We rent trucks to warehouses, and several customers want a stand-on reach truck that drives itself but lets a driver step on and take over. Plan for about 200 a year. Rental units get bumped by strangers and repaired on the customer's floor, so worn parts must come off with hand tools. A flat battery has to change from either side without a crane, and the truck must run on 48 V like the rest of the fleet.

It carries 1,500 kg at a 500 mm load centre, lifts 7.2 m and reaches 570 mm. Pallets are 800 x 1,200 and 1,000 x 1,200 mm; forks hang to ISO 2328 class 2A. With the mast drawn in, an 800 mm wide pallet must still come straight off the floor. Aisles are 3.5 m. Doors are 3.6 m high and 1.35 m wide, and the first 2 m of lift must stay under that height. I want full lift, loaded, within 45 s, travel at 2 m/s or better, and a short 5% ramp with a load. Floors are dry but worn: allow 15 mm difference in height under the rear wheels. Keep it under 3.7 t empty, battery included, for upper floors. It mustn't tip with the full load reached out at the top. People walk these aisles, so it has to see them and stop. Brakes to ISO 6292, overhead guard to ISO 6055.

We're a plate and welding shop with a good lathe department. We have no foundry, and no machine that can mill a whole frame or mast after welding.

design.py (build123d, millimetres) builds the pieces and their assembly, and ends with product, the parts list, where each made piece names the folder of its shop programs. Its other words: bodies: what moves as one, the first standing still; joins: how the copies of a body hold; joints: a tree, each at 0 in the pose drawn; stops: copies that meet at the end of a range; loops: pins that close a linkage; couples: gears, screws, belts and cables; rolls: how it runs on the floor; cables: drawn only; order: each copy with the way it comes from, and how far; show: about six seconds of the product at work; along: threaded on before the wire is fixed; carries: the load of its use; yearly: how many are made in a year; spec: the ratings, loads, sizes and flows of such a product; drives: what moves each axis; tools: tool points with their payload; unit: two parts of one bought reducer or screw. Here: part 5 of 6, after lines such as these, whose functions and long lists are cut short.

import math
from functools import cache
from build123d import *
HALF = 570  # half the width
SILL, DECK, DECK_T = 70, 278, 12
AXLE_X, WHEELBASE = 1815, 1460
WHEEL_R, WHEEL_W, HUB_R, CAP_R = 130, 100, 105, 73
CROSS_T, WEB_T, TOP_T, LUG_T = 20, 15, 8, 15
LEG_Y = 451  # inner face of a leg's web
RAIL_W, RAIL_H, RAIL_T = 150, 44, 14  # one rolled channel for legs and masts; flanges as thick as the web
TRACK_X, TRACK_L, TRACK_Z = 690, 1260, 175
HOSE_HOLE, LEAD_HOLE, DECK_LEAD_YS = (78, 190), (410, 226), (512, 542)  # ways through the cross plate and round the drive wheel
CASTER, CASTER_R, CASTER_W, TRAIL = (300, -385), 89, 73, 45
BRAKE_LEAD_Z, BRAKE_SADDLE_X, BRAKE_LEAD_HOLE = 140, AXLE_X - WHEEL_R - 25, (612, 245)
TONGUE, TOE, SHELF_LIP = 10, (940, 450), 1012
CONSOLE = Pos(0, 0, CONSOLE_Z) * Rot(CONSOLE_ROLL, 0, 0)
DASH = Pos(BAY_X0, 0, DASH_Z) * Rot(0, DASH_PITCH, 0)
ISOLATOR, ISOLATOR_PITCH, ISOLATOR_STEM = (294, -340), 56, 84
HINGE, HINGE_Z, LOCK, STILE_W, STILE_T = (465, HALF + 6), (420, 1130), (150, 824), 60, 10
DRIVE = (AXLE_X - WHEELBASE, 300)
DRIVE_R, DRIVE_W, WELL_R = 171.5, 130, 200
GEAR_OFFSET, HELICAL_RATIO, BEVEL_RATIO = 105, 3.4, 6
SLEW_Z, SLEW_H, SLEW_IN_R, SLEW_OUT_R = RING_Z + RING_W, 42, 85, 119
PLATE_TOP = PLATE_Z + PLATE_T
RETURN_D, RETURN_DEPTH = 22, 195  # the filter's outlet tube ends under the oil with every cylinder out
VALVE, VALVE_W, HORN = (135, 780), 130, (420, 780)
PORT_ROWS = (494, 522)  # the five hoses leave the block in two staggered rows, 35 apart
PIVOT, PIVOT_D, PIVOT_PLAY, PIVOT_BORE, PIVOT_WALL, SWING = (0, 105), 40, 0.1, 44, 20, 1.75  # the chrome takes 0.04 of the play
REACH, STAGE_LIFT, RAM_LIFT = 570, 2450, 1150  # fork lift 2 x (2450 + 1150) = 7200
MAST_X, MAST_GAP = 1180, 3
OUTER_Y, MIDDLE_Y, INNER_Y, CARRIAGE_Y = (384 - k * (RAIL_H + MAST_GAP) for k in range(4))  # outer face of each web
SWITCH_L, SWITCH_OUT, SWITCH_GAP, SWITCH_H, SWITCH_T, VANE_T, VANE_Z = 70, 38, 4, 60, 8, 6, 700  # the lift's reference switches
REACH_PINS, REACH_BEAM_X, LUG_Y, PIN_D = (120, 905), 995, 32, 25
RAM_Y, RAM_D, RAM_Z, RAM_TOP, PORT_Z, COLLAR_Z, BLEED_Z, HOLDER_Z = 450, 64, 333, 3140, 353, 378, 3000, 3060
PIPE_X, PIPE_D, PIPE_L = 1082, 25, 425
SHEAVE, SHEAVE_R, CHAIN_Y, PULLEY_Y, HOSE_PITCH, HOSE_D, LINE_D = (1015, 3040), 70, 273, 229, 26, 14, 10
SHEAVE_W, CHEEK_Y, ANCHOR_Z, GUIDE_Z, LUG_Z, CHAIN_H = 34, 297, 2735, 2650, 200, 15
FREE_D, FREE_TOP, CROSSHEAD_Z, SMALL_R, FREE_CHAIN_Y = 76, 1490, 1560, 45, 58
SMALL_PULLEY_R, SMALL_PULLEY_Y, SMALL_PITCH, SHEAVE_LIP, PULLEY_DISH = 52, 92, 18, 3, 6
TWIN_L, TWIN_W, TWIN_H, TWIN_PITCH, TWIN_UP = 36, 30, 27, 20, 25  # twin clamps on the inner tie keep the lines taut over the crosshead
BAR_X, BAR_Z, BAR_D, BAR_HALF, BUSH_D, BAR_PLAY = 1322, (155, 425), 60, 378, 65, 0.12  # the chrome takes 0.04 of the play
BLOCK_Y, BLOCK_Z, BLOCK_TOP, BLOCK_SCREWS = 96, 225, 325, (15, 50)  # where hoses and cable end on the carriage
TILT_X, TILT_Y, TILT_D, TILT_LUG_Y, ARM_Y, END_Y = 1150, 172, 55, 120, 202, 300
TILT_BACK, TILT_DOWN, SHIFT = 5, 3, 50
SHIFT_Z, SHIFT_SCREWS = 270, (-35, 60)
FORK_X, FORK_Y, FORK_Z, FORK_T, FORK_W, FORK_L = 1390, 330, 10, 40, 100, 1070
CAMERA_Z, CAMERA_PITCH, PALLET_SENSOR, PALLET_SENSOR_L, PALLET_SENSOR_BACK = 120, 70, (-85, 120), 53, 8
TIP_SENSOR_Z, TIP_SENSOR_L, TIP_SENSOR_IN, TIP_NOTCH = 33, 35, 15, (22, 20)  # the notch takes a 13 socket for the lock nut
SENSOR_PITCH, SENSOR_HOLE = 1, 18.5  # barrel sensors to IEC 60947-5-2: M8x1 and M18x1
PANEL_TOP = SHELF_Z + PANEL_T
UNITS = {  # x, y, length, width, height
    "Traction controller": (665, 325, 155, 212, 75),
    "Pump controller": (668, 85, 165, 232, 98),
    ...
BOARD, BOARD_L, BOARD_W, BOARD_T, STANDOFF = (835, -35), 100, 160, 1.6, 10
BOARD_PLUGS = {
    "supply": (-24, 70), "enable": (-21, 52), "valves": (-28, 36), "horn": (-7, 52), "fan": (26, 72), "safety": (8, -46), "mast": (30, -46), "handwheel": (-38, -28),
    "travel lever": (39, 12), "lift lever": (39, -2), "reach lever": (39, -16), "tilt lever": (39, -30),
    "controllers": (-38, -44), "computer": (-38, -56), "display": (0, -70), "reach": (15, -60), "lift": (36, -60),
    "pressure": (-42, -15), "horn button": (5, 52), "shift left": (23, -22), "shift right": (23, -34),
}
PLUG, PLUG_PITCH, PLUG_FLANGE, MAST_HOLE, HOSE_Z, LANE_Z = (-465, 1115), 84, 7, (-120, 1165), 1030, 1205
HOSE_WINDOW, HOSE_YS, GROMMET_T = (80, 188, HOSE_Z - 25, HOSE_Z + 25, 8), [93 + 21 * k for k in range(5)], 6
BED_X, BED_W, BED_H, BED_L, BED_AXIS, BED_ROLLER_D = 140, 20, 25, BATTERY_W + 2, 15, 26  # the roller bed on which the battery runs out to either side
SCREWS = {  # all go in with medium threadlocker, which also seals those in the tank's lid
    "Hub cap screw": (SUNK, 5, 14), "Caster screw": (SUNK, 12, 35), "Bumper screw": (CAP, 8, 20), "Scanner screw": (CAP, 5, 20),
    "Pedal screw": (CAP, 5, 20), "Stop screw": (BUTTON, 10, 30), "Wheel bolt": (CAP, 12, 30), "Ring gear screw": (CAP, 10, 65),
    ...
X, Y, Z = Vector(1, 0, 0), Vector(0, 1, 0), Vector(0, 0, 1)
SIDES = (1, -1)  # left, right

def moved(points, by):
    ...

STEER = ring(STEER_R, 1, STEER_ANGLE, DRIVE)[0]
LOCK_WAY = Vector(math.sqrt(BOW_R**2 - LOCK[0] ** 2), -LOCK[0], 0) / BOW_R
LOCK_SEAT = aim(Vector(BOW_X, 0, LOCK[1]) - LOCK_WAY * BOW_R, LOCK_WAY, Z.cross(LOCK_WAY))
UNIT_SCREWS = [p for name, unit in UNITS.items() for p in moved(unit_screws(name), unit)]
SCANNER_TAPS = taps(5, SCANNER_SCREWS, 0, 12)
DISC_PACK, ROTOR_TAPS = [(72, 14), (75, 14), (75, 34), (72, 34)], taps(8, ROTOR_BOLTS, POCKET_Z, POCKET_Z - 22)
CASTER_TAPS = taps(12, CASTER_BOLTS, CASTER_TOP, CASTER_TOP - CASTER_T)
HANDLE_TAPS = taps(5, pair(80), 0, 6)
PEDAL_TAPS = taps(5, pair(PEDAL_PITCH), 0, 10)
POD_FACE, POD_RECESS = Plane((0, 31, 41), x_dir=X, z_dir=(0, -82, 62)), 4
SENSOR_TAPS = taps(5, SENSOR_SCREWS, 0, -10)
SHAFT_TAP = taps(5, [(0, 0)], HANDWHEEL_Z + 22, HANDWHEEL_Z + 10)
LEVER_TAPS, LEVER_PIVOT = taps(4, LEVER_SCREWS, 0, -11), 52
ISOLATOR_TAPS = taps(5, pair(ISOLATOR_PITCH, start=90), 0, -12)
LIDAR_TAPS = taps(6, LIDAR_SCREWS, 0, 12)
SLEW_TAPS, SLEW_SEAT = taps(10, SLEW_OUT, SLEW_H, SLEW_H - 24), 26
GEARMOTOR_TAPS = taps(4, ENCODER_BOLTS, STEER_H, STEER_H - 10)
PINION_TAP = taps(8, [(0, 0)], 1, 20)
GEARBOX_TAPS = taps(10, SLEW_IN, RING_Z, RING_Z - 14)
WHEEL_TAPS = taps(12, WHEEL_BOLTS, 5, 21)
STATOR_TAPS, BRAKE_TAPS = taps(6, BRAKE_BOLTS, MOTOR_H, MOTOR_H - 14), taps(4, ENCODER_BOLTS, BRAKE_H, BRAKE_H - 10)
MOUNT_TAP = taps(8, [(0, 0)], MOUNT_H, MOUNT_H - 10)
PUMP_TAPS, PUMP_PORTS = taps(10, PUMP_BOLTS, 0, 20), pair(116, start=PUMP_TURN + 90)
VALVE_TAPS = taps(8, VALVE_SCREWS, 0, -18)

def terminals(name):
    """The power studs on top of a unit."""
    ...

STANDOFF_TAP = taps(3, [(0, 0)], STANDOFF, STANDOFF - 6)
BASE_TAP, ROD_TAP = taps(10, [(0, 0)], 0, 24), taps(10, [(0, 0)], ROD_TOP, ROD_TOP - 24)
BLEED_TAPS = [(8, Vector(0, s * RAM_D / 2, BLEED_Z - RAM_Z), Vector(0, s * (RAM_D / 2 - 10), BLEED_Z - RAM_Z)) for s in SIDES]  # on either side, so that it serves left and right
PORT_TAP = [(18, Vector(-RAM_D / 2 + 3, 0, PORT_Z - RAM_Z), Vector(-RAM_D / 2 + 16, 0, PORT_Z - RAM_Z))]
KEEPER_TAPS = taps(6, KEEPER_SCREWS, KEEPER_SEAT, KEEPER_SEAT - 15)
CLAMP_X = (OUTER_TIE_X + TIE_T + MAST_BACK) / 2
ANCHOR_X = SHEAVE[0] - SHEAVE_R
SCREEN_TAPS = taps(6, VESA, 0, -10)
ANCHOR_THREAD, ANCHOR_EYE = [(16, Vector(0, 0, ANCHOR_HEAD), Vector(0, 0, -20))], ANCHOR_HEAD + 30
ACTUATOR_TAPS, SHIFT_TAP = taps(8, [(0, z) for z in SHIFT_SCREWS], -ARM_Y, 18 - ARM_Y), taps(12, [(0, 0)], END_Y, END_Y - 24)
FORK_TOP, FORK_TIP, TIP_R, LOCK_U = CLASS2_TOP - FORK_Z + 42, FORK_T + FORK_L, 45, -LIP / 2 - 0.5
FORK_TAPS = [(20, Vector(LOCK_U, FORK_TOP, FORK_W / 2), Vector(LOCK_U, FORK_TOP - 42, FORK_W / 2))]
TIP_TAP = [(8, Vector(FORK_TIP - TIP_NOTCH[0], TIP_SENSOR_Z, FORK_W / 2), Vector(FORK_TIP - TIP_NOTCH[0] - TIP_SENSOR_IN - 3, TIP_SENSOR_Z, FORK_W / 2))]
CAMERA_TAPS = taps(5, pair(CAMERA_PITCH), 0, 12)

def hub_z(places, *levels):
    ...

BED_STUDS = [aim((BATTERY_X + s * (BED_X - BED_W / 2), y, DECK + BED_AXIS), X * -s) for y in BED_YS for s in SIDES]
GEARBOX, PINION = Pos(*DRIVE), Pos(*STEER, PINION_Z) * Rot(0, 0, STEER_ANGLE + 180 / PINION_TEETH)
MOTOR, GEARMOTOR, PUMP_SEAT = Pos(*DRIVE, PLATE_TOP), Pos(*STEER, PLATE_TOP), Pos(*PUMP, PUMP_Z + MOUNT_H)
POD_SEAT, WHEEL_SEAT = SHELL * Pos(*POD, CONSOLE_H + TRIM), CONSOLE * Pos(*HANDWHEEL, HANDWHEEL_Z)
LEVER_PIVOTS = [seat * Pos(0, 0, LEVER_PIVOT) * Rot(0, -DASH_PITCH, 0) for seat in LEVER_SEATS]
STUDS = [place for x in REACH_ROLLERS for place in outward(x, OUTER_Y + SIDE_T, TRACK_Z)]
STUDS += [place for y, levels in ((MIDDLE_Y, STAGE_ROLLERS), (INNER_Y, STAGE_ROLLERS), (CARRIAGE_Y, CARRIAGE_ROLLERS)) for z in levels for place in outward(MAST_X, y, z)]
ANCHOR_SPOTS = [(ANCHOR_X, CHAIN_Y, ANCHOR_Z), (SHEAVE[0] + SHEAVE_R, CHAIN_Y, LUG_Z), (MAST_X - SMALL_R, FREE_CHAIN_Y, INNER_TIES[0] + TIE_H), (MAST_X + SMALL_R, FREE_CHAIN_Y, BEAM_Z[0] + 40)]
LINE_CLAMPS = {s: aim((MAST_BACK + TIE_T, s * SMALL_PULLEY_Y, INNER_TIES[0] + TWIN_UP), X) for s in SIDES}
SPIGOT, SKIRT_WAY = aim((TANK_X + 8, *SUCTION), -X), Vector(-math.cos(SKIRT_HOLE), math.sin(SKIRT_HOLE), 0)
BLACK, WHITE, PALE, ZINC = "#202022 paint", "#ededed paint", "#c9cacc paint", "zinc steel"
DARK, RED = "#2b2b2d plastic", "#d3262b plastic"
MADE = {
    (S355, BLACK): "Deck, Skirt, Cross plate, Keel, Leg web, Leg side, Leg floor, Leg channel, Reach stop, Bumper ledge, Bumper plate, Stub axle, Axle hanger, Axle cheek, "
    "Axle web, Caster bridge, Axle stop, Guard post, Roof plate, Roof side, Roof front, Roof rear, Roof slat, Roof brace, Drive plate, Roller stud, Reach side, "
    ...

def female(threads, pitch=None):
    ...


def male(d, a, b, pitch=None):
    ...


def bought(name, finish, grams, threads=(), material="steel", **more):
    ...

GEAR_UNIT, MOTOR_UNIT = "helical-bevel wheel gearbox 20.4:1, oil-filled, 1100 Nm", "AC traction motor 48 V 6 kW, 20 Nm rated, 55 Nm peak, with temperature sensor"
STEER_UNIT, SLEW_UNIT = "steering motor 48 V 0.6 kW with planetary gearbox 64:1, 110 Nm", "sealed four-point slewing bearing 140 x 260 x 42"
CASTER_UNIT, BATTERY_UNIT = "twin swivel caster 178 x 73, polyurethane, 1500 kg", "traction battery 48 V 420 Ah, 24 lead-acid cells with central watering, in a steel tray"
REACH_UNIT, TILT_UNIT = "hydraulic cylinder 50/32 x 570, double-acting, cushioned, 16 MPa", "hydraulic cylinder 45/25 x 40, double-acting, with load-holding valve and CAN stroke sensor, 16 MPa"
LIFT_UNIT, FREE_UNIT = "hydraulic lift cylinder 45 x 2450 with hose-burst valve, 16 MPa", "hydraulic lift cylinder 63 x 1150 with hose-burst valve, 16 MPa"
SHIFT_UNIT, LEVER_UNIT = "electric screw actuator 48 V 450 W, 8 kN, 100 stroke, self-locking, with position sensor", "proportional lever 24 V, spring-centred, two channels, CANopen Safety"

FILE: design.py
SENSOR_UNIT, SCANNER_UNIT, LIDAR_UNIT = "steering input sensor 24 V with friction brake, two channels, CANopen Safety", "safety laser scanner 24 V 7 W, 275 degrees", "navigation lidar 10 W, 360 degrees, PoE"
HINGE_UNIT, LOCK_UNIT, HANDLE_UNIT, STOP_UNIT = "weld-on lift-off hinge 80", "quarter-turn cam lock 19 with detent", "folding chest handle 148", "emergency disconnect switch 48 V 250 A"
WHEEL_BRAKE_UNIT, BED_UNIT = "spring-applied multi-disc load wheel brake 24 V 35 W, 300 Nm", "stud-type track roller 26 x 12, M10, sealed"
BOUGHT = {
    "Wheel brake": bought(WHEEL_BRAKE_UNIT, ZINC, 3200),
    "Wheel brake rotor": bought(WHEEL_BRAKE_UNIT, "steel", 2500, female(ROTOR_TAPS)),
    "Axle washer": bought("washer ISO 7089 M30, 300 HV", ZINC, 54),
    "Mast guard washer": bought("large washer ISO 7093 M6", "blackened steel", 3),
    "Pivot bush": bought("PTFE-lined flanged bush ISO 3547 40x44x53x26", "steel", 58, material="PTFE"),
    "Drive plate dowel": {"bought": "ISO2338 6x24"},
    "Bar bush": bought("PTFE-lined plain bush ISO 3547 60x65x20", "steel", 75, material="PTFE"),
    "Bed roller stud": bought(BED_UNIT, "steel", 32, male(10, (0, 0, 0), (0, 0, -BED_W))),
    "Bed roller": bought(BED_UNIT, "steel", 30),
    "Wear screw": bought("self-locking thrust screw M8x45 with bronze pad", ZINC, 15, male(8, (0, 0, 1), (0, 0, RAIL_H))),
    "Fork": bought("forged fork arm ISO 2328 class 2A, 100 x 40 x 1070, proof-tested to ISO 2330, with tip sensor way", BLACK, 45000, female(FORK_TAPS) + female(TIP_TAP, SENSOR_PITCH)),
    "Tip sensor": bought("photoelectric sensor M8x1, 24 V, with background suppression", "stainless steel", 12, male(8, (0, 0, 0), (0, 0, TIP_SENSOR_L), SENSOR_PITCH)),
    "Tip nut": {"bought": "ISO4035 M8x1"},
    "Pallet sensor": bought("photoelectric sensor M18x1, 24 V, with background suppression", DARK, 35, male(18, (0, 0, 0), (0, 0, PALLET_SENSOR_L), SENSOR_PITCH), "PBT-GF30"),
    "Lift switch": bought("inductive safety sensor M18x1, 24 V, 8 mm, two monitored outputs", "stainless steel", 80, male(18, (0, 0, 0), (0, 0, SWITCH_L), SENSOR_PITCH)),
    "Sensor nut": bought("thin lock nut M18x1", ZINC, 7, female([(18, (0, 0, 0), (0, 0, 4))], SENSOR_PITCH)),
    "Mast terminal": bought("terminal box with 15 A fuse, CAN and Ethernet couplers", "#6c6e72 plastic", 200, material="PC"),
    "Safety edge": bought("safety contact edge 24 V, 24 x 28, formed to the bumper", "#ededed plastic", 900, material="TPE"),
    "Scanner": bought(SCANNER_UNIT, "#dfe1e4 plastic", 1100, female(SCANNER_TAPS), "aluminium"),
    "Scanner window": bought(SCANNER_UNIT, "#1f4f9a plastic", 100, material="PC"),
    "Lidar": bought(LIDAR_UNIT, "#1c86d8 paint", 900, female(LIDAR_TAPS), "aluminium"),
    "Lidar head": bought(LIDAR_UNIT, "#1b1b1d plastic", 150, material="PC"),
    "Load tyre": bought("press-on band tyre 260 x 100 x 210, polyurethane on steel", "#242426 plastic", 4200),
    "Wheel bearing inner": bought("ball bearing 6308-2RS, 40 x 90 x 23", "steel", 230),
    "Wheel bearing outer": bought("ball bearing 6308-2RS, 40 x 90 x 23", "steel", 400),
    "Sheave bearing inner": bought("sealed full-complement roller bearing NNF 5006, 30 x 55 x 34", "steel", 150),
    "Sheave bearing outer": bought("sealed full-complement roller bearing NNF 5006, 30 x 55 x 34", "steel", 200),
    "Axle nut": bought("self-locking shaft nut KM6, M30x1.5", ZINC, 45, female([(30, (0, 0, 0), (0, 0, 7))])),
    "Caster plate": bought(CASTER_UNIT, BLACK, 4500, female(CASTER_TAPS)),
    "Caster swivel": bought(CASTER_UNIT, BLACK, 5500),
    "Caster wheels": bought(CASTER_UNIT, "#242426 plastic", 13000),
    "Hinge pin half": bought(HINGE_UNIT, WHITE, 55),
    "Hinge socket half": bought(HINGE_UNIT, WHITE, 40),
    "Lock barrel": bought(LOCK_UNIT, "#2b2b2d paint", 40, male(19, (0, 0, 0), (0, 0, 20)), "zinc"),
    "Panel nut": bought("thin panel nut M19x1", ZINC, 5, female([(19, (0, 0, 0), (0, 0, 4))])),
    "Lock cam": bought(LOCK_UNIT, "blackened steel", 60),  # plug and cam are drawn as one
    "Door knob": bought("knurled thumb screw M6x10", DARK, 14, male(6, (0, 0, 0), (0, 0, -10))),
    "Handle leaf": bought(HANDLE_UNIT, BLACK, 180, female(HANDLE_TAPS)),
    "Handle bail": bought(HANDLE_UNIT, "stainless steel", 120),
    "Pedal": bought("dead-man foot switch 24 V, two channels", "#c4463f plastic", 300, female(PEDAL_TAPS), "aluminium"),
    "Display": bought("truck display 24 V 3 W, CAN", "#f2f4f6 plastic", 180, material="PC"),
    "Key switch": bought("key switch OFF-MANUAL-AUTO, three contacts, M19x1", DARK, 50, male(19, (0, 0, 0), (0, 0, -16)), "zinc"),
    "Horn button": bought("push button M19x1, 24 V 5 A, IP65", DARK, 20, male(19, (0, 0, 0), (0, 0, -16)), "PA6-GF30"),
    "Shift button": bought("push button M19x1, gold contacts, 24 V, IP65", DARK, 20, male(19, (0, 0, 0), (0, 0, -16)), "PA6-GF30"),
    "Tapping screw": {"bought": "TAPPING 3.5x16"},
    "Steering sensor": bought(SENSOR_UNIT, "aluminium", 500, female(SENSOR_TAPS), "aluminium"),
    "Steering sensor shaft": bought(SENSOR_UNIT, "steel", 140, female(SHAFT_TAP)),
    "Spinner knob": bought("revolving ball knob M8", RED, 90, male(8, (0, 0, 0), (0, 0, -22))),  # the ball turns on its stud, and is drawn as one with it
    "Lever base": bought(LEVER_UNIT, DARK, 140, female(LEVER_TAPS), "PA6-GF30"),
    "Travel lever": bought(LEVER_UNIT, DARK, 20),
    "Work lever": bought(LEVER_UNIT, DARK, 40),
    "Isolator": bought(STOP_UNIT, DARK, 650, female(ISOLATOR_TAPS) + male(8, (0, 0, ISOLATOR_STEM), (0, 0, ISOLATOR_STEM + 14)), "PA6-GF30"),
    "Stop button": bought("red mushroom knob 72, M8", RED, 70, female([(8, (0, 0, 0), (0, 0, 16))]), "PA6"),
    "Knob nut": {"bought": "ISO7040 M8"},
    "Bezel nut": {"bought": "ISO10511 M4"},
    "Post nut": {"bought": "ISO10511 M16"},
    "Anchor nut": {"bought": "ISO4032 M16"},  # two to an anchor: they set the chain's length, and lock each other through the plate
    "Slewing outer ring": bought(SLEW_UNIT, "steel", 5200, female(SLEW_TAPS)),
    "Slewing inner ring": bought(SLEW_UNIT, "steel", 5000),
    "Steering gearmotor": bought(STEER_UNIT, BLACK, 8200, female(GEARMOTOR_TAPS)),
    "Steering output": bought(STEER_UNIT, "steel", 900, female(PINION_TAP)),
    "Pinion key": bought("parallel key DIN 6885 B 6x6x25", "steel", 7),
    "Pinion washer": bought("washer DIN 440 M8", ZINC, 13),
    "Gearbox housing": bought(GEAR_UNIT, "#3a3c40 paint", 21000, female(GEARBOX_TAPS), "cast iron"),
    "Gearbox input": bought(GEAR_UNIT, "steel", 600),
    "Gearbox bevel shaft": bought(GEAR_UNIT, "steel", 5200),
    "Gearbox output": bought(GEAR_UNIT, "steel", 4800, female(WHEEL_TAPS)),
    "Bevel shaft bearing": bought(GEAR_UNIT, "steel", 180),
    "Output bearing": bought(GEAR_UNIT, "steel", 400),
    "Drive wheel": bought("drive wheel 343 x 130, polyurethane on iron, 5 bolts", "#b9743c plastic", 26000, material="cast iron"),
    "Traction stator": bought(MOTOR_UNIT, BLACK, 36000, female(STATOR_TAPS)),
    "Traction rotor": bought(MOTOR_UNIT, "steel", 14000),
    "Traction brake": bought("spring-applied brake 24 V 50 W, 32 Nm", ZINC, 7000, female(BRAKE_TAPS)),
    "Traction encoder": bought("safety encoder 24 V, quadrature and sin/cos channels, hollow shaft", "aluminium", 160, material="aluminium"),
    "Steering encoder": bought("absolute multiturn safety encoder 24 V, two channels", "aluminium", 180, material="aluminium"),
    "Rubber mount": bought("rubber mount 30 x 20, M8", "black rubber", 40, female(MOUNT_TAP) + male(8, (0, 0, 0), (0, 0, -10))),
    "Pump motor": bought("AC pump motor 48 V 7.7 kW S3 15%, with temperature sensor", BLACK, 42000, female(PUMP_TAPS)),  # its rotor drives the pump by a spline, and is not drawn
    "Gear pump": bought("gear pump 16 cm3, 16 MPa, SAE A flange", "aluminium", 3600, material="aluminium"),
    "Suction union": bought("straight cutting-ring union for 28 pipe, with hose tail", ZINC, 170),
    "Return filter": bought("tank-top return filter 10 um, G1/2, with outlet tube", "aluminium", 900, material="aluminium"),
    "Breather cap": bought("filler and breather cap M18x1.5 with dipstick", RED, 50, male(18, (0, 0, 0), (0, 0, -12)), "PA6"),
    "Valve block": bought("proportional valve block 24 V, lift, reach and tilt, with relief, lowering lock and load pressure sensor, G3/8", ZINC, 12500, female(VALVE_TAPS)),
    "Horn": bought("disc horn 24 V 1.5 A", BLACK, 250, male(8, (0, 0, 0), (0, 0, 10))),
    "Traction controller": bought("AC motor controller 48 V 450 A, with two-channel safe torque off", DARK, 2900, material="aluminium"),
    "Pump controller": bought("AC motor controller 48 V 450 A", DARK, 4100, material="aluminium"),
    "Steering controller": bought("steering controller 48 V 70 A", DARK, 1200, material="aluminium"),
    "Converter": bought("isolated DC converter 48 V to 24 V 800 W, fused, with remote on/off", "aluminium", 1500, material="aluminium"),
    "Contactor": bought("main contactor 48 V 250 A, 24 V coil, with precharge", DARK, 900, material="PA6-GF30"),
    "Main fuse": bought("strip fuse 355 A in its holder", DARK, 150, material="PA6-GF30"),
    "Branch fuses": bought("two-way fuse holder 58 V, fuses 30 A and 50 A", DARK, 120, material="PA6-GF30"),
    "Computer": bought("industrial computer 24 V 40 W with Wi-Fi", "aluminium", 2200, material="aluminium"),
    "Safety controller": bought("safety controller 24 V 5 W, two channels, with speed monitor, outputs for three brakes and CANopen Safety", "#e8c21c plastic", 450, material="PC"),
    "Network switch": bought("PoE++ Ethernet switch 24 V 90 W, 8 ports", "#55565a plastic", 450, material="PC"),
    "Fan": bought("fan 24 V 4 W on its foot", DARK, 220, material="PBT-GF30"),
    "Standoff": bought("hexagon spacer M3x10, male-female", "brass", 2, female(STANDOFF_TAP) + male(3, (0, 0, 0), (0, 0, -6)), "brass"),
    "Battery plug": bought("battery connector pair 48 V 320 A", "#6c6e72 plastic", 700, material="PC"),
    "Battery tray": bought(BATTERY_UNIT, "#5d6470 paint", 90000),
    "Battery cell": bought(BATTERY_UNIT, "#8a8580 plastic", 25200, material="PP"),
    "Cell link": bought(BATTERY_UNIT, "black rubber", 110, material="copper"),
    "Row link": bought(BATTERY_UNIT, "black rubber", 90, material="copper"),
    "Reach barrel": bought(REACH_UNIT, BLACK, 6200),
    "Reach rod": bought(REACH_UNIT, "chrome", 5000),
    "Lift barrel": bought(LIFT_UNIT, BLACK, 25000, female(BASE_TAP + PORT_TAP + BLEED_TAPS)),
    "Lift rod": bought(LIFT_UNIT, "chrome", 26000, female(ROD_TAP)),
    "Free lift barrel": bought(FREE_UNIT, BLACK, 14000, female(BASE_TAP)),
    "Free lift rod": bought(FREE_UNIT, "chrome", 20000, female(KEEPER_TAPS)),
    "Tilt barrel": bought(TILT_UNIT, BLACK, 1700),
    "Tilt rod": bought(TILT_UNIT, "chrome", 1050),
    "Port elbow": bought("swivel elbow M18x1.5 for 25 pipe, cutting ring", "#78b648 paint", 420, male(18, (MAST_X - PIPE_X - RAM_D / 2 + 3, 0, 0), (MAST_X - PIPE_X - RAM_D / 2 + 15, 0, 0))),
    "Pipe union": bought("straight cutting-ring union for 25 pipe, with hose tail", "blackened steel", 145),
    "Mast roller": bought("sealed mast roller bearing 45 x 121.5 x 28.7, with thrust face", "steel", 2000),  # its outer ring rolls, and is drawn as one with the inner
    "Roller shim": bought("pack of four shim washers DIN 988 45x55x0.5", "steel", 12),
    "Pin clip": bought("circlip DIN 471 25x1.2", "blackened steel", 2, material="spring steel", flexible=True),
    "Pulley washer": bought("large washer 11 x 37 x 3", ZINC, 23),
    "Roller clip": bought("circlip DIN 471 45x1.75", "blackened steel", 8, material="spring steel", flexible=True),
    "Hose guide": bought("twin hose clamp 14", "#ededed plastic", 70, material="PP"),  # the thin lines lie in split rubber sleeves, which are not drawn
    "Clamp cover": bought("cover plate for twin hose clamp 14", ZINC, 50),
    "Hose clamp": bought("twin hose clamp 14, black", DARK, 70, material="PP"),
    "Mast clamp": bought("twin hose clamp 14, low, black", DARK, 55, material="PP"),
    "Line clamp": bought("twin hose clamp 10, low, black", DARK, 21, material="PP"),
    "Cable saddle": bought("adhesive cable saddle 7, black", DARK, 2, material="PA6"),
    "Tilt manifold": bought("bulkhead block for two hydraulic hoses, G1/8, 25 MPa", BLACK, 1100),
    "Junction box": bought("junction box 100 x 40 x 40, IP65, with CANopen Safety inputs", BLACK, 220, material="aluminium"),
    "Screen": bought("touch panel PC 32 inch 35 W, PoE++, VESA 200 x 100", "#15263f plastic", 7500, female(SCREEN_TAPS), "aluminium"),
    "Wire encoder": bought("draw-wire encoder 24 V, 3 m, CAN", "#3a3c40 paint", 700, material="aluminium"),
    "Chain anchor": bought("leaf chain anchor BL544, M16x100", "blackened steel", 210, male(*ANCHOR_THREAD[0])),
    "Shift actuator": bought(SHIFT_UNIT, BLACK, 6000, female(ACTUATOR_TAPS), "aluminium"),
    "Shift rod": bought(SHIFT_UNIT, "chrome", 1300, female(SHIFT_TAP)),
    "Fork pin": bought("spring-loaded fork lock pin M20x1.5", "blackened steel", 150, male(20, (0, 0, 0), (0, 0, -36))),
    "Pallet camera": bought("3D pallet camera 8 W, PoE", DARK, 350, female(CAMERA_TAPS), "aluminium"),
}
PIECES = {name: {"folder": name.lower().replace(" ", "_"), "material": material, "finish": finish} for (material, finish), names in MADE.items() for name in names.split(", ")}
PIECES |= BOUGHT | {name: {"bought": f"{kind} M{d}x{length}", "finish": ZINC if name == "Bleed screw" else "blackened steel"} for name, (kind, d, length) in SCREWS.items()}


def n(text):
    """Names of copies: "Fork" is Fork-1, "Fork 2" is Fork-2, "Fork 1:4" are Fork-1 to Fork-4; several are parted by commas."""
    names = []
    for item in text.split(", "):
        name, _, numbers = item.rpartition(" ") if item[-1].isdigit() else (item, "", "1")
        first, _, last = numbers.partition(":")
        names += [f"{name}-{k}" for k in range(int(first), int(last or first) + 1)]
    return names


def joined(how, *pairs):
    """Joins for pairs "these | those"; the shorter list is repeated."""
    lists = [[n(side) for side in text.split(" | ")] for text in pairs]
    return [[a[k % len(a)], b[k % len(b)], how] for a, b in lists for k in range(max(len(a), len(b)))]


def put(text, way=None, travel=60):
    return {"put": [text] if text[0] == "@" else n(text), **({"from": list(way), "travel": travel} if way else {})}


def sides(text, way, travel=60):
    """Left and right copies in turn; way is that of the left ones."""
    return [{"put": n(text)[k::2], "from": [way.X, s * way.Y, way.Z], "travel": travel} for k, s in enumerate(SIDES)]


def group(name, way, travel, *steps):
    return [{"group": name, "steps": list(steps)}, put("@" + name, way, travel)]


def rollers(first):
    """The four rollers of a stage go on their studs, each between two packs of shims."""
    parts = (("Roller shim", first, 30), ("Mast roller", first, 40), ("Roller shim", first + len(STUDS), 15), ("Roller clip", first, 10))
    return [step for name, k, travel in parts for step in sides(f"{name} {k}:{k + 3}", Y, travel)]


def roller_set(first):
    return ", ".join(f"{name} {first}:{first + 3}" for name in ("Roller stud", "Roller shim", "Mast roller", "Roller clip")) + f", Roller shim {first + len(STUDS)}:{first + len(STUDS) + 3}"


def anchor_set(first):
    return f"Chain anchor {first}:{first + 1}, Anchor nut {2 * first - 1}:{2 * first + 2}"


def anchors(first):
    """A pair of chain anchors, each with its upper nut run on, goes through its plate and takes its lower nut."""
    steps = []
    for k in (first, first + 1):
        steps += [*group(f"anchor {k}", Z, 30, put(f"Chain anchor {k}"), put(f"Anchor nut {2 * k - 1}", -Z)), put(f"Anchor nut {2 * k}", -Z, 22)]
    return steps


def sheave(k, name, way):
    """A sheave with its bearing pressed in, then the hose pulley, and the washer and screw that keep both."""
    j = (k - 1) % 2 + 1
    steps = group(f"sheave {k}", way, 100, put(f"{name} sheave {j}"), put(f"Sheave bearing inner {k}, Sheave bearing outer {k}", way, 40))
    return steps + [put(f"{name} pulley {j}", way), put(f"Pulley washer {k}", way, 10), put(f"Pulley screw {k}", way, 25)]


def barrel_sensor(name, nut, way):
    """A sensor that looks along way goes through its plate from behind with one nut run on, and takes the other."""
    return [*group(name.lower(), -way, 50, put(name), put(f"Sensor nut {nut}", -way, 30)), put(f"Sensor nut {nut + 1}", way, 40)]


def load_wheel(k, way):
    bearing = lambda j: f"Wheel bearing inner {j}, Wheel bearing outer {j}"
    hub = [put(f"Wheel hub {k}"), put(f"Load tyre {k}", way, 110), put(bearing(2 * k - 1), -way, 40), put(f"Bearing spacer {k}", way, 70), put(bearing(2 * k), way, 50)]
    brake = [put(f"Wheel brake {k}, Wheel brake rotor {k}", way, 100), put(f"Wheel brake screw {4 * k - 3}:{4 * k}", way, 70)]
    front = [put(f"Brake rotor screw {3 * k - 2}:{3 * k}", way, 70), put(f"Axle washer {k}", way, 30), put(f"Axle nut {k}", way, 30)]
    return [*brake, *group(f"load wheel {k}", way, 110, *hub), *front, put(f"Hub cap {k}", way, 10), put(f"Hub cap screw {3 * k - 2}:{3 * k}", way, 20)]


def hinge(name, on_body, moves, at, axis, **more):
    return {"name": name, "type": "hinge", "on": on_body, "moves": moves, "at": list(at), "axis": list(axis), **more}


def slide(name, on_body, moves, at, axis, low, high, **more):
    return hinge(name, on_body, moves, at, axis, range=[low, high], **more) | {"type": "slide"}


CONSOLE_UP, DASH_UP = CONSOLE.z_axis.direction, DASH.z_axis.direction
HANDS = ("left", "right")
LEVER_NAMES = ("travel", "lift", "reach", "tilt")
LEVER_COPIES = n("Travel lever, Work lever 1:3")
RAISED = {"free lift ram": 250}  # the forks shift and tilt above the legs

BODIES = {
    "frame": n("Deck"),
    "drive carrier": n("Axle cheek 1:2, Axle web, Caster bridge, Pivot bush 1:2, Caster plate, Caster screw 1:4, Drive plate, Drive plate dowel 1:2, Drive plate screw 1:6, "
                       "Slewing outer ring, Slewing screw 1:8, Steering gearmotor, Gearmotor screw 1:4, Traction stator, Motor screw 1:4, "
                       "Traction brake, Brake screw 1:3, Traction encoder, Steering encoder, Encoder screw 1:4"),
    "gearbox": n("Gearbox housing, Slewing inner ring, Ring gear, Ring gear screw 1:8, Bevel shaft bearing 1:2, Output bearing 1:2"),
    "drive wheel": n("Gearbox output, Drive wheel, Wheel bolt 1:5"),
    "bevel shaft": n("Gearbox bevel shaft"),
    "traction rotor": n("Traction rotor, Gearbox input"),
    "steering pinion": n("Steering output, Steering pinion, Pinion key, Pinion washer, Pinion screw"),
    "caster swivel": n("Caster swivel"),
    "caster wheels": n("Caster wheels"),
    **{f"{hand} wheel": n(f"Wheel hub {k}, Load tyre {k}, Hub cap {k}, Wheel bearing outer {2 * k - 1}:{2 * k}, Hub cap screw {3 * k - 2}:{3 * k}, "
                          f"Wheel brake rotor {k}, Brake rotor screw {3 * k - 2}:{3 * k}") for k, hand in enumerate(HANDS, 1)},
    **{f"bed roller {k}": [f"Bed roller-{k}"] for k in range(1, len(BED_STUDS) + 1)},
    "reach carriage": n("Reach side 1:2, Reach floor, Reach beam, Reach lug 1:2, Reach rod, Reach pin 2, Pin clip 2, Outer rail 1:2, Outer tie 1:4, Outer standoff 1:10, Head plate 1:2, "
                        "Head tube, Anchor bracket 1:2, Anchor gusset 1:2, Guide arm 1:2, Hose guide 1:2, Hose clamp 1:4, Clamp cover 1:6, Clamp screw 1:6, Ram foot 1:2, Ram collar 1:2, Ram holder 1:2, "
                        "Lift barrel 1:2, Ram screw 1:2, Port elbow 1:2, Feed pipe 1:2, Pipe union 1:2, Cable saddle 4:5, Screen plate, Screen, Screen screw 1:4, Screen bolt 1:2, Wire encoder 2, "
                        "Bleed screw 1:4, Switch bracket, Lift switch, Sensor nut 3:4, Cable saddle 18:19, "
                        f"Wire encoder screw 3:4, Cable saddle 9, Mast guard, Mast guard washer 1:4, Mast guard screw 1:4, Wear screw 1:4, {roller_set(1)}, {anchor_set(1)}"),
    "middle mast": n("Stage rail 1:2, Middle tie 1:2, Head tie, Middle standoff 1:4, Mast cap 1:2, Sheave cheek 1:2, Sheave pin 1:2, Sheave bearing inner 1:2, Pulley washer 1:2, "
                     f"Pulley screw 1:2, Lift rod 1:2, Rod screw 1:2, Wear screw 5:8, Mast stop 1:2, Mast keeper 1:2, {roller_set(5)}"),
    "inner mast": n("Stage rail 3:4, Inner tie 1:2, Foot tie, Clamp lug 1:2, Mast clamp 1:2, Mast clamp screw 1:4, Free lift foot, Free lift holder, Free lift barrel, Ram screw 3, Chain lug 1:2, Wire arm, "
                    f"Mast stop 3:4, Switch vane, Line clamp 1:2, {roller_set(9)}, {anchor_set(3)}, {anchor_set(5)}"),
    "crosshead": n("Free lift rod, Crosshead shaft, Sheave bearing inner 3:4, Pulley washer 3:4, Pulley screw 3:4, Free lift keeper, Keeper screw 1:2"),
    **{f"{hand} {name.lower()} sheave": n(f"{name} sheave {k}, Sheave bearing outer {k + first}") for name, first in (("Mast", 0), ("Free lift", 2)) for k, hand in enumerate(HANDS, 1)},
    **{f"{hand} {name.lower()} pulley": n(f"{name} pulley {k}") for name in ("Mast", "Free lift") for k, hand in enumerate(HANDS, 1)},
    "fork carriage": n("Carriage side 1:2, Carriage beam 1:2, Tilt lug 1:2, Bar bush 1:2, Chain lug 3:4, Tilt pin 1:2, Pin clip 3:4, Wire encoder 3, Wire encoder screw 5:6, "
                       f"Tilt manifold, Junction box, Block screw 1:4, Switch bracket 2, Lift switch 2, Sensor nut 5:6, {roller_set(13)}, {anchor_set(7)}"),
    **{f"{hand} tilt {part}": n(f"Tilt {part} {k}") for k, hand in enumerate(HANDS, 1) for part in ("barrel", "rod")},
    "tilt frame": n("Tilt arm 1:2, Guide bar 1:2, Bar screw 1:4, Shift actuator, Actuator screw 1:2"),
    "forks": n("Fork plate, Shift end 1:2, Bar bush 3:6, Shift rod, Shift screw, Fork 1:2, Fork pin 1:2, Backrest grid, Backrest hoop, Backrest screw 1:3, Pallet camera, Camera screw 1:2, "
               "Fork stop screw 1:2, Tip sensor 1:2, Tip nut 1:2, Pallet sensor, Sensor nut 1:2"),
    "handwheel": n("Handwheel, Steering sensor shaft, Handwheel screw, Spinner knob, Knob nut"),
    **{f"{name} lever": [copy] for name, copy in zip(LEVER_NAMES, LEVER_COPIES)},
    "rear door": n("Rear door, Door stile, Hinge socket half 1:2, Lock barrel, Panel nut"),
    "lock cam": n("Lock cam"),
}

JOINTS = [
    hinge("suspension", "frame", "drive carrier", (DRIVE[0], *PIVOT), X, range=[-SWING, SWING], holds_by="load"),  # the floor under its two wheels sets it
    hinge("steering", "drive carrier", "gearbox", (*DRIVE, SLEW_Z), Z, range=[-90, 90]),
    hinge("traction", "gearbox", "drive wheel", (*DRIVE, DRIVE_R), Y),
    hinge("bevel shaft", "gearbox", "bevel shaft", (DRIVE[0], DRIVE[1] + GEAR_OFFSET, 320), Z),
    hinge("traction rotor", "drive carrier", "traction rotor", (*DRIVE, PLATE_TOP), Z),
    hinge("steering pinion", "drive carrier", "steering pinion", (*STEER, PLATE_TOP), Z),
    hinge("caster swivel", "drive carrier", "caster swivel", (*CASTER, 205), Z),
    hinge("caster wheels", "caster swivel", "caster wheels", (CASTER[0] - TRAIL, CASTER[1], CASTER_R), Y),
    *[hinge(f"{hand} wheel", "frame", f"{hand} wheel", (AXLE_X, s * (HALF - WHEEL_W / 2), WHEEL_R), Y) for s, hand in zip(SIDES, HANDS)],
    *[hinge(f"bed roller {k}", "frame", f"bed roller {k}", spot.position, X) for k, spot in enumerate(hub_z(BED_STUDS, 6.5), 1)],
    slide("reach", "frame", "reach carriage", (REACH_PINS[1], 0, TRACK_Z), X, 0, REACH),
    slide("mast lift", "reach carriage", "middle mast", (MAST_X, 0, 400), Z, 0, STAGE_LIFT),
    slide("inner lift", "middle mast", "inner mast", (MAST_X, 0, 400), Z, 0, STAGE_LIFT),
    slide("free lift ram", "inner mast", "crosshead", (MAST_X, 0, FREE_TOP), Z, 0, RAM_LIFT),
    slide("free lift", "inner mast", "fork carriage", (MAST_X, 0, 445), Z, 0, 2 * RAM_LIFT),
    *[hinge(f"{hand} {name}", body, f"{hand} {name}", (x, s * y, z), Y) for s, hand in zip(SIDES, HANDS) for name, body, x, y, z in (
        ("mast sheave", "middle mast", SHEAVE[0], CHAIN_Y, SHEAVE[1]), ("mast pulley", "middle mast", SHEAVE[0], PULLEY_Y, SHEAVE[1]),
        ("free lift sheave", "crosshead", MAST_X, FREE_CHAIN_Y, CROSSHEAD_Z), ("free lift pulley", "crosshead", MAST_X, SMALL_PULLEY_Y, CROSSHEAD_Z))],
    hinge("tilt", "fork carriage", "tilt frame", (BAR_X, 0, BAR_Z[1]), Y, range=[-TILT_BACK, TILT_DOWN], after=RAISED),
    *[hinge(f"{hand} tilt barrel", "fork carriage", f"{hand} tilt barrel", (TILT_X, s * TILT_Y, BAR_Z[0]), Y, range=[-2, 2]) for s, hand in zip(SIDES, HANDS)],
    *[slide(f"{hand} tilt rod", f"{hand} tilt barrel", f"{hand} tilt rod", (TILT_X + 100, s * TILT_Y, BAR_Z[0]), X, -15, 25) for s, hand in zip(SIDES, HANDS)],
    slide("side shift", "tilt frame", "forks", (BAR_X, 0, SHIFT_Z), Y, -SHIFT, SHIFT, after=RAISED),
    hinge("handwheel", "frame", "handwheel", WHEEL_SEAT.position, CONSOLE_UP, holds_by=n("Steering sensor, Steering sensor shaft")),
    *[hinge(f"{name} lever", "frame", f"{name} lever", pivot.position, Y, range=[-15, 15], holds_by=[f"Lever base-{k}", copy]) for k, (name, pivot, copy) in enumerate(zip(LEVER_NAMES, LEVER_PIVOTS, LEVER_COPIES), 1)],
    hinge("rear door", "frame", "rear door", (*HINGE, HINGE_Z[0]), Z, range=[-182.5, 0], after={"door lock": -90}, lifts_off=True),
    hinge("door lock", "rear door", "lock cam", LOCK_SEAT.position, LOCK_WAY, range=[-90, 0], holds_by=n("Lock barrel, Lock cam")),
]

JOINS = joined(  # MAG fillet welds
    "weld", "Deck | Skirt, Cross plate, Keel 1:2, Leg web 1:2, Leg side 1:2, Bed rail 1:2, Axle hanger 1:2, Bulkhead, Front wall, Partition", "Cross plate | Axle hanger 2, Leg web 1:2, Leg side 1:2",
    "Leg floor 1:2 | Leg web 1:2, Leg side 1:2", "Axle hanger 1 | Keel 1:2", "Axle web | Axle cheek 1:2", "Caster bridge | Axle cheek 1:2", "Pump bracket | Pump rib 1:2",
    "Skirt | Keel 1:2, Leg side 1:2, Bumper ledge, Right wall", "Leg web 1:2 | Leg channel 1:2, Stub axle 1:2, Leg top 1:2", "Leg side 1:2 | Leg top 1:2, Left wall, Right wall",
    "Bulkhead | Left wall, Right wall, Shelf, Partition, Console ledge", "Front wall | Left wall, Right wall, Shelf", "Partition | Door keeper",
    "Left wall | Hinge pin half 1:2", "Rear door | Hinge socket half 1:2, Door stile", "Roof plate | Roof side 1:2, Roof front, Roof rear, Roof slat 1:7",
    "Roof front | Roof side 1:2, Roof slat 1:7", "Roof rear | Roof side 1:2, Roof slat 1:7, Roof brace 1:2", "Roof side 1:2 | Roof brace 1:2",
    "Tank shell | Tank wall, Tank lid", "Tank wall | Tank lid, Tank spigot", "Reach floor | Reach side 1:2, Reach beam", "Reach beam | Reach side 1:2, Reach lug 1:2",
    "Reach side 1:2 | Outer rail 1:2, Roller stud 1:4, Ram foot 1:2, Ram collar 1:2", "Outer rail 1:2 | Outer standoff 1:10, Head plate 1:2, Anchor bracket 1:2, Anchor gusset 1:2, Ram holder 1:2",
    *[f"Outer tie {k} | Outer standoff {2 * k - 1}:{2 * k}" for k in range(1, 5)], "Head tube | Head plate 1:2", "Anchor bracket 1:2 | Anchor gusset 1:2, Guide arm 1:2",
    "Stage rail 1:2 | Middle standoff 1:4, Roller stud 5:8, Mast cap 1:2, Sheave cheek 1:2", "Middle tie 1 | Middle standoff 1:2", "Middle tie 2 | Middle standoff 3:4",
    "Sheave cheek 1:2 | Sheave pin 1:2, Mast keeper 1:2", "Head tie | Sheave cheek 1:2", "Mast cap 1:2 | Sheave cheek 1:2", "Stage rail 3:4 | Roller stud 9:12, Chain lug 1:2, Clamp lug 1:2", *[f"Stage rail {k} | Inner tie 1:2, Foot tie" for k in (3, 4)],
    "Foot tie, Inner tie 1:2 | Free lift foot, Free lift holder, Wire arm", "Carriage side 1:2 | Roller stud 13:16", "Carriage beam 1 | Carriage side 1:2, Tilt lug 1:2, Chain lug 3:4",
    "Carriage beam 2 | Carriage side 1:2", "Fork plate | Shift end 1:2", "Backrest grid | Backrest hoop",
    "Stage rail 1:4 | Mast stop 1:4", "Stage rail 4 | Switch vane", "Reach beam, Carriage side 2 | Switch bracket 1:2",
) + joined(
    "press", "Wheel hub 1:2 | Load tyre 1:2", "Wheel hub 1 | Wheel bearing outer 1:2", "Wheel hub 2 | Wheel bearing outer 3:4", "Stub axle 1 | Wheel bearing inner 1:2",
    "Stub axle 2 | Wheel bearing inner 3:4", "Axle cheek 1:2 | Pivot bush 1:2, Drive plate dowel 1:2", "Roller stud 1:16 | Mast roller 1:16",
    "Mast sheave 1:2, Free lift sheave 1:2 | Sheave bearing outer 1:4", "Sheave pin 1:2 | Sheave bearing inner 1:2",
    "Crosshead shaft | Free lift rod, Sheave bearing inner 3:4", "Carriage side 1:2 | Bar bush 1:2", "Shift end 1:2 | Bar bush 3:6",
) + joined(
    "glue", "Deck | Floor mat, Deck grommet, Notch grommet", "Bulkhead | Kick strip, Hose grommet 2, Power grommet, Harness grommet", "Partition | Knee pad, Door seal", "Right wall | Back pad",
    "Dash plate | Arm rest", "Display pod | Display", "Front wall | Hose grommet, Cable grommet, Lead grommet", "Cross plate | Cross plate grommet 1:2", "Skirt | Skirt grommet",
    "Guard post 2 | Cable saddle 1:3", "Outer tie 1:2 | Cable saddle 4:5", "Outer tie 2 | Cable saddle 9, Cable saddle 19", "Deck | Cable saddle 6:8, Cable saddle 12:15",
    "Leg web 1:2 | Cable saddle 10:11", "Partition | Cable saddle 16:17", "Outer tie 1 | Cable saddle 18",
)
JOINS += joined("glue", "Bumper plate | Safety edge")  # the edge is clipped into a rail, and the rail is bonded
JOINS += joined("press", "Traction rotor | Gearbox input")  # a sliding spline, its teeth not drawn
JOINS += joined("crimp", "Feed pipe 1:2 | Port elbow 1:2, Pipe union 1:2", "Tank spigot | Suction union")  # cutting rings under union nuts

ORDER = [
    # the chassis and the body are welded, then painted
    put("Deck"), put("Cross plate", -Z, 200), put("Axle hanger 1:2", -Z, 200), put("Keel 1:2", -Z, 200), put("Skirt", -X, 300), put("Bumper ledge", -X),
    *[step for k, s in enumerate(SIDES, 1) for step in group(f"leg {k}", -Z, 220, put(f"Leg web {k}"), put(f"Stub axle {k}", Y * s), put(f"Leg channel {k}", Y * -s))],
    *sides("Leg side 1:2", Y), put("Leg floor 1:2", -Z), put("Leg top 1:2", Z), put("Bed rail 1:2", Z),
    put("Bulkhead", Z), put("Console ledge", -X), put("Partition", -X), put("Door keeper", Y),
    put("Shelf", X), put("Front wall", X), put("Left wall", Y), put("Right wall", -Y, 100), put("Hinge pin half 1:2", Y),
    put("Hose grommet 1:2, Cable grommet, Power grommet, Harness grommet, Lead grommet, Cross plate grommet 1:2", X), put("Deck grommet, Notch grommet", Z), put("Skirt grommet", SKIRT_WAY),
    put("Cable saddle 6:8, Cable saddle 12:15", -Z), put("Cable saddle 16:17", Y), *[{"put": n(f"Cable saddle {k}"), "path": [[60, 0, 0], [0, s * 130, 0]]} for k, s in enumerate(SIDES, 10)],
    *[put(f"Bed roller stud {k}, Bed roller {k}", stud.z_axis.direction, 30) for k, stud in enumerate(BED_STUDS, 1)],
    *load_wheel(1, Y), *load_wheel(2, -Y),
    # with the truck on stands, the rear axle is lifted between its hangers; the drive unit is built on the bench, and comes in by the rear door's opening
    *group("rear axle", -Z, 430, put("Axle web, Caster bridge"), put("Axle cheek 1", -X), put("Axle cheek 2", X), put("Pivot bush 1", -X), put("Pivot bush 2", X),
           put("Drive plate dowel 1:2", Z), put("Caster plate, Caster swivel, Caster wheels", -Z), put("Caster screw 1:4", Z)),
    put("Pivot shaft", X, 450), put("Pivot screw 1:2", -Z, 25),
    {"group": "drive unit", "steps": [
           put("Gearbox housing, Gearbox input, Gearbox bevel shaft, Gearbox output, Bevel shaft bearing 1:2, Output bearing 1:2"),
           put("Drive wheel", -Y, 100), put("Wheel bolt 1:5", -Y), put("Ring gear", Z), put("Slewing inner ring, Slewing outer ring", Z), put("Ring gear screw 1:8", Z, 80),
           *group("drive plate", Z, 220, put("Drive plate"), put("Steering gearmotor, Steering output", Z, 110), put("Gearmotor screw 1:4", Z, 30),
                  put("Pinion key", PINION.x_axis.direction, 10), put("Steering pinion", -Z), put("Pinion washer", -Z), put("Pinion screw", -Z)),
           put("Slewing screw 1:8", Z), put("Traction stator, Traction rotor", Z, 140), put("Motor screw 1:4", Z), put("Traction brake", Z, 80), put("Brake screw 1:3", Z, 80),
           put("Traction encoder, Steering encoder", Z), put("Encoder screw 1:4", Z)]},
    {"put": ["@drive unit"], "path": [[0, 0, 510], [-650, 0, 0]]}, {"put": n("Drive plate screw 1:6"), "path": [[0, 0, 60], [0, -15, 0], [0, 0, 850]]},
    {"put": n("Axle stop"), "path": [[0, 0, 60], [-35, 0, 0], [0, 0, 850]]}, put("Axle stop screw 1:3", X),
    {"put": n("Valve block"), "path": [[-32, 0, 0], [0, 0, 700]]}, put("Valve screw 1:4", X), put("Horn", -X, 20),
    *group("tank", -X, 600, put("Tank shell"), put("Tank wall", -X, 260), put("Tank spigot", -X), put("Tank lid", Z),
           put("Suction union", -X), put("Return filter", Z, RETURN_DEPTH + 10), put("Filter screw 1:2", Z), put("Breather cap", Z, 120)),
    {"put": n("Tank screw 1:3"), "path": [[-50, 0, 0], [0, 0, 250]]}, *group("pump bracket", -X, 400, put("Pump bracket"), put("Pump rib 1:2", X)),
    put("Bracket screw 1:2", -Z), put("Rubber mount 1:3", Z),
    *group("pump", Z, 700, put("Pump motor"), put("Gear pump", -Z), put("Pump screw 1:2", -Z)), put("Mount screw 1:3", Z, 25),
    put("Reach barrel, Reach rod", X, 900), put("Reach pin 1", -Y, 105), put("Pin clip 1", Y, 10), put("Wire encoder 1", X), put("Wire encoder screw 1:2", X),
    put("Counterweight", -Z, 210), put("Weight screw 1:4", Z), put("Pedal", Z), put("Pedal screw 1:2", -Z, 25), put("Floor mat", Z), put("Kick strip", -X),
    put("Knee pad, Door seal", -Y), put("Seal screw 1:2", -Y), put("Back pad", Y),
    # electrics, battery, console and guard
    *group("controller panel", Z, 450, put("Controller panel"), put(", ".join(UNITS), Z), put(f"Unit screw 1:{len(UNIT_SCREWS)}", Z), put("Standoff 1:4", Z), put("Interface board", Z), put("Board screw 1:4", Z)),
    put("Panel screw 1:4", Z), put("Battery plug", X), put("Plug screw 1:2", X),
    *group("battery", -Y, 1150, put("Battery tray"), *sides("Battery cell 1:24", Z, 720), put("Cell link 1:22, Row link", Z)),  # it comes assembled, its links bolted to the poles
    *sides("Battery latch 1:2", Y), put("Battery bolt 1:2", Y), put("Battery bolt 3:4", -Y),
    *group("dash plate", Z, 300, put("Dash plate"), put("Isolator", -DASH_UP, 100), put("Isolator screw 1:2", DASH_UP)), put("Dash plate screw 1:2", -X), put("Dash carrying screw 1:3", X),
    *group("dashboard", DASH_UP, 100, put("Dashboard"),
           *group("levers", DASH_UP, 80, put("Lever bezel"), put("Horn button, Shift button 1:2", DASH_UP), put("Panel nut 3:5", -DASH_UP),
                  {"put": n("Lever base 1:4") + LEVER_COPIES, "path": [list(DASH_UP * -58), [0, 0, -110]]}, put("Lever screw 1:8", DASH_UP)),
           put("Bezel screw 1:4", DASH_UP), put("Bezel nut 1:4", -DASH_UP)), put("Dash screw 1:4", DASH_UP), put("Stop button, Arm rest", DASH_UP),
    *group("rear door", Z, 35, put("Rear door"), put("Door stile", -Y), put("Hinge socket half 1:2", Y), put("Lock barrel", -LOCK_WAY), put("Panel nut", LOCK_WAY), put("Lock cam", LOCK_WAY)),
    *group("carrier", CONSOLE_UP, 100, put("Console carrier"), put("Steering sensor, Steering sensor shaft", -CONSOLE_UP, 80), put("Sensor screw 1:3", CONSOLE_UP)), put("Carrier screw 1:4", CONSOLE_UP),
    *group("console", CONSOLE_UP, 100, put("Console"), put("Display pod, Key switch", CONSOLE_UP), put("Tapping screw 1:2, Panel nut 2", -CONSOLE_UP), put("Display", (POD_SEAT * Location(POD_FACE)).z_axis.direction, 20)),
    put("Console screw 1:4", CONSOLE_UP), *group("handwheel", CONSOLE_UP, 60, put("Handwheel"), put("Knob nut", -CONSOLE_UP), put("Spinner knob", CONSOLE_UP)), put("Handwheel screw", CONSOLE_UP),
    put("Guard post 1:2", Z, 300), put("Post bolt 1:6", X), put("Cable saddle 1:3", Y),
    *group("roof", Z, 80, put("Roof plate"), put("Roof side 1:2", -Z), put("Roof front, Roof rear", -Z), put("Roof slat 1:7, Roof brace 1:2", -Z),
           put("Lidar, Lidar head", Z), put("Lidar screw 1:3", -Z)), *sides("Roof screw 1:8", Y),
    # the three masts and the carriage are welded and nested, then rolled into the legs
    *group("mast", X, 1300,
           put("Reach floor"), put("Reach beam", X), put("Reach lug 1:2", -X), put("Switch bracket", Z), *sides("Reach side 1:2", Y), *sides("Roller stud 1:4", Y), *sides("Outer rail 1:2", -Y),
           put("Outer standoff 1:10", -X, 30), put("Outer tie 1:4", -X), *sides("Anchor bracket 1:2", -X), *sides("Anchor gusset 1:2", Y), put("Guide arm 1:2", -Z),
           *sides("Head plate 1:2", Y), put("Head tube", Y, 850), *sides("Ram foot 1:2, Ram collar 1:2, Ram holder 1:2", Y), *rollers(1),
           *[step for k in (1, 2) for step in group(f"lift ram {k}", Z, 2900, put(f"Lift barrel {k}, Lift rod {k}"), *sides(f"Bleed screw {2 * k - 1}:{2 * k}", Y))],
           put("Ram screw 1:2", -Z), put("Port elbow 1:2", -X), put("Feed pipe 1:2", Z), put("Pipe union 1:2", Z), put("Cable saddle 4:5, Cable saddle 9, Cable saddle 18:19", -X),
           *anchors(1), *barrel_sensor("Lift switch 1", 3, X),
           put("Hose guide 1:2", -X), put("Clamp cover 1:2", -X), put("Clamp screw 1:2", -X), *sides("Hose clamp 1:4", Y), *sides("Clamp cover 3:6", Y), *sides("Clamp screw 3:6", Y),
           put("Wire encoder 2", X), put("Wire encoder screw 3:4", X),
           *group("middle mast", Z, 3150, put("Middle tie 1:2"), put("Middle standoff 1:4", X), put("Stage rail 1:2", X), *sides("Roller stud 5:8, Mast cap 1:2", Y), put("Sheave cheek 1:2", -X), put("Head tie", Z),
                  *sides("Sheave pin 1:2, Mast keeper 1:2, Mast stop 1:2", -Y), *rollers(5), *sheave(1, "Mast", -Y), *sheave(2, "Mast", Y), *sides("Wear screw 5:8", Y)), put("Rod screw 1:2", Z, 70), *sides("Wear screw 1:4", Y),
           *group("inner mast", -Z, 3150, put("Inner tie 1:2, Foot tie"), *sides("Stage rail 3:4", Y), put("Free lift foot", -Z), put("Free lift holder", Z), put("Chain lug 1:2, Clamp lug 1:2", -X), *sides("Roller stud 9:12", Y),
                  put("Wire arm, Switch vane", X), *sides("Mast stop 3:4", -Y), *rollers(9), *anchors(3), *anchors(5), put("Mast clamp 1:2", -X), put("Mast clamp screw 1:2", -X),
                  put("Line clamp 1:2", X), put("Mast clamp screw 3:4", X),
                  *group("fork carriage", -Z, 680, put("Carriage beam 1:2"), put("Tilt lug 1:2, Chain lug 3:4", -X),
                         *[step for k, s in enumerate(SIDES, 1) for step in group(f"carriage side {k}", Y * s, 60, put(f"Carriage side {k}"), put(f"Roller stud {12 + k}, Roller stud {14 + k}", Y * s))],
                         put("Switch bracket 2", Z), *sides("Bar bush 1:2", Y), *rollers(13), *anchors(7), *barrel_sensor("Lift switch 2", 5, -X),
                         put("Tilt barrel 1:2, Tilt rod 1:2", -Z, 80), *sides("Tilt pin 1:2", -Y, 135), *sides("Pin clip 3:4", Y, 10),
                         put("Tilt manifold, Junction box", -X), put("Block screw 1:4", -X)),
                  put("Wire encoder 3", -X), put("Wire encoder screw 5:6", -X),
                  *group("free lift ram", Z, 1300, put("Free lift barrel, Free lift rod"), put("Crosshead shaft", Y, 160), *sheave(3, "Free lift", Y), *sheave(4, "Free lift", -Y),
                         put("Free lift keeper", Z), put("Keeper screw 1:2", Z)), put("Ram screw 3", -Z),
                  *group("tilt arms", X, 120, put("Tilt arm 1"), put("Shift actuator, Shift rod", -Y), put("Actuator screw 1:2", Y), put("Tilt arm 2", -Y, 120)),
                  *group("side shifter", X, 120, put("Fork plate"), put("Shift end 1:2", -X), *sides("Bar bush 3:6", Y), *barrel_sensor("Pallet sensor", 1, X), put("Pallet camera", X), put("Camera screw 1:2", -X)),
                  put("Guide bar 1:2", Y, 800), put("Bar screw 1:2", -Z, 25), put("Bar screw 3:4", Z, 25), put("Shift screw", -Y)),
           *group("screen", -X, 60, put("Screen plate"), put("Screen", -X), put("Screen screw 1:4", X)), put("Screen bolt 1:2", -X), put("Mast guard", -X), put("Mast guard washer 1:4", -X), put("Mast guard screw 1:4", -X),
           *sides("Fork 1:2", Y, 130), put("Fork pin 1:2", Z, 55), put("Fork stop screw 1:2, Tip sensor 1:2", X), put("Tip nut 1:2", X),
           *group("backrest", Z, 200, put("Backrest grid"), put("Backrest hoop", Z)), put("Backrest screw 1:3", X)),
    {"put": n("Reach pin 2"), "path": [[0, -105, 0], [50, 0, 0], [0, 0, 3100]]}, put("Pin clip 2", Y, 10), *sides("Reach stop 1:2", -Y), put("Stop screw 1:2", -Y), put("Stop screw 3:4", Y),
    # doors and bumper
    {"put": n("Left battery door"), "path": [[0, 0, TONGUE + 0.5], [0, 60, 0]]},
    {"group": "battery door", "steps": [put("Right battery door"), put("Handle leaf, Handle bail", -Y), put("Handle screw 1:2", Y)]}, {"put": ["@battery door"], "path": [[0, 0, TONGUE + 0.5], [0, -60, 0]]}, *sides("Door knob 1:4", Y),
    *group("bumper", -X, 300, put("Bumper plate"), put("Scanner hood", Z), put("Scanner, Scanner window", -X, 110), put("Scanner screw 1:2", -Z)), put("Bumper screw 1:4", -Z), put("Safety edge", -X, 450),
]


def cable(d, finish, *way):
    """A cable from corner to corner (x, y, z[, radius]), bent at 3.3 diameters; a body's name among them carries those that follow."""
    body, corners, through = "frame", [], []
    for item in way:
        if isinstance(item, str):
            body = item
        else:
            corners.append((body, Vector(tuple(item)[:3]), (*item, 3.3 * d)[3]))
    ways = [(b[1] - a[1]).normalized() for a, b in zip(corners, corners[1:])]
    for (body, here, radius), before, after in zip(corners, ways[:1] + ways, ways + ways[-1:]):
        reach = radius * math.tan(math.radians(before.get_angle(after)) / 2)
        for point, along in ((here - before * reach, before), (here + after * reach, after)):
            if not through or (point - Vector(through[-1][1])).length > 1:
                through.append([body, [round(v, 1) for v in point], [round(v, 3) for v in along]])
    return {"d": d, "finish": finish, "through": through}


def spot(frame, *point):
    return (frame * Pos(*point)).position


def stud(name, k, dx=0, dy=0, dz=-4):
    """Where a lug sits on a unit's power stud, or a corner by it."""
    x, y, _, _, height = UNITS[name]
    return (x + dx, y + terminals(name)[k][1] + dy, PANEL_TOP + height + 12 + dz)


def plug(name):
    """The corner above a plug of the interface board, and the plug."""
    x, y = moved([BOARD_PLUGS[name]], BOARD)[0]
    return (x, y, 1128), (x, y, PANEL_TOP + STANDOFF + BOARD_T)


def lane(k, x, end):
    """The kth of the thin cables that cross the bulkhead side by side in two rows, from x in the drive bay to its plug."""
    y, z = 402 + 8 * (k % 9), LANE_Z + 12 * (k // 9)
    return (x, y, z), (end[0], y, z), (end[0], end[1], z), end


def over(body, x, y, z, radius):
    """Half a turn over a sheave."""
    return body, (x - radius, y, z + radius, radius), (x + radius, y, z + radius, radius)


def from_valve(k, low):
    """The kth hose leaves the valve block, crosses the battery bay and hangs down in a loop before the front wall."""
    x, y = PORT_ROWS[k % 2], HOSE_YS[k]
    return (x, y, VALVE[1] + 80), (x, y, HOSE_Z), (975, y, HOSE_Z), (975, y, low), "reach carriage"


def up_mast(s, k, low, d=LINE_D):
    """From the loop through the clamps and the guide, over the pulley's inner (0) or outer groove, down to the inner mast."""
    x, y, side = CLAMP_X + HOSE_PITCH * (k - 0.5), s * (PULLEY_Y + HOSE_PITCH * (k - 0.5)), s * (OUTER_Y + 20)
    rise = (x - 70, side, low), (x - 70, side, 950, 150), (x, side, 1130, 150), (x, side, 2200, 100), (ANCHOR_X, y, 2450, 150)
    radius = SHEAVE_R - (HOSE_D - d) / 2
    return *rise, *over("middle mast", SHEAVE[0], y, SHEAVE[1], radius), "inner mast", (SHEAVE[0] + SHEAVE_R, y, 340 - 50 * k)


def to_carriage(s, k):
    """On through the clamp on the inner tie, over the crosshead's pulley, down to a block on the fork carriage."""
    y = s * (SMALL_PULLEY_Y + SMALL_PITCH * (0.5 - k))
    port = (MAST_X + SMALL_PULLEY_R, y + s * (BLOCK_Y - SMALL_PULLEY_Y), BLOCK_TOP)
    under, above = [spot(LINE_CLAMPS[s], s * TWIN_PITCH * (0.5 - k), v, TWIN_H / 2) for v in (-TWIN_W, TWIN_W)]
    return (SHEAVE[0] + SHEAVE_R, under.Y, 340 - 50 * k), (under.X, under.Y, 420), under, above, *over("crosshead", MAST_X, y, CROSSHEAD_Z, SMALL_PULLEY_R), "fork carriage", port


def from_wheel_brake(s):
    """Through the slot in the leg's web, back inside the leg and across under the deck, to where both leads join."""
    x, z = BRAKE_LEAD_HOLE
    web = s * (LEG_Y + WEB_T)
    slot = (AXLE_X - 80, web - 3 * s, BRAKE_LEAD_Z), (AXLE_X - WHEEL_R, web - 3 * s, BRAKE_LEAD_Z), (BRAKE_SADDLE_X + 11, web + 3.5 * s, BRAKE_LEAD_Z)
    return *slot, (x + 90, web + 3.5 * s, BRAKE_LEAD_Z), (x, web + 30 * s, z), (x, BRAKE_SPLICE[1] + 25 * s, z), BRAKE_SPLICE


def round_drive(k):
    """The kth lead passes the cross plate, and runs in saddles under the deck round the drive wheel's left."""
    return (535, LEAD_HOLE[0], LEAD_HOLE[1] + 10 - 20 * k), *[(x, DECK_LEAD_YS[k], DECK - DECK_T - 3.5) for x in (520, 190)]


def from_tip(s):
    """Through the blade, out at the heel and up the back of the fork plate, with a bight for setting the fork."""
    y, z = s * FORK_Y, FORK_Z + TIP_SENSOR_Z
    return "forks", (FORK_X + FORK_TIP - TIP_NOTCH[0] - TIP_SENSOR_IN, y, z), (1335, y, z), (1335, s * 110, z), (1366, s * 20 - 40, 80), (1366, -40, 190), SENSOR_SPLICE


def chain(s, first, last, bodies, x, z, radius):
    (x0, y, z0), (x1, _, z1) = ANCHOR_SPOTS[first], ANCHOR_SPOTS[last]
    return cable(CHAIN_H, "blackened steel", bodies[0], (x0, s * y, z0 + ANCHOR_EYE + 8), *over(bodies[1], x, s * y, z, radius), bodies[2], (x1, s * y, z1 + ANCHOR_EYE + 8))


TRACTION, LIFTING, STEERING, FUSES = "Traction controller", "Pump controller", "Steering controller", "Branch fuses"
HOSE, PLUS, MINUS, PHASE, LEAD = "black rubber", "#b5271f plastic", "#1b1b1d plastic", "#e2761b plastic", "#55565a plastic"
SUCTION_PORT, PRESSURE_PORT = [spot(PUMP_SEAT, x, y, -75) for x, y in PUMP_PORTS]
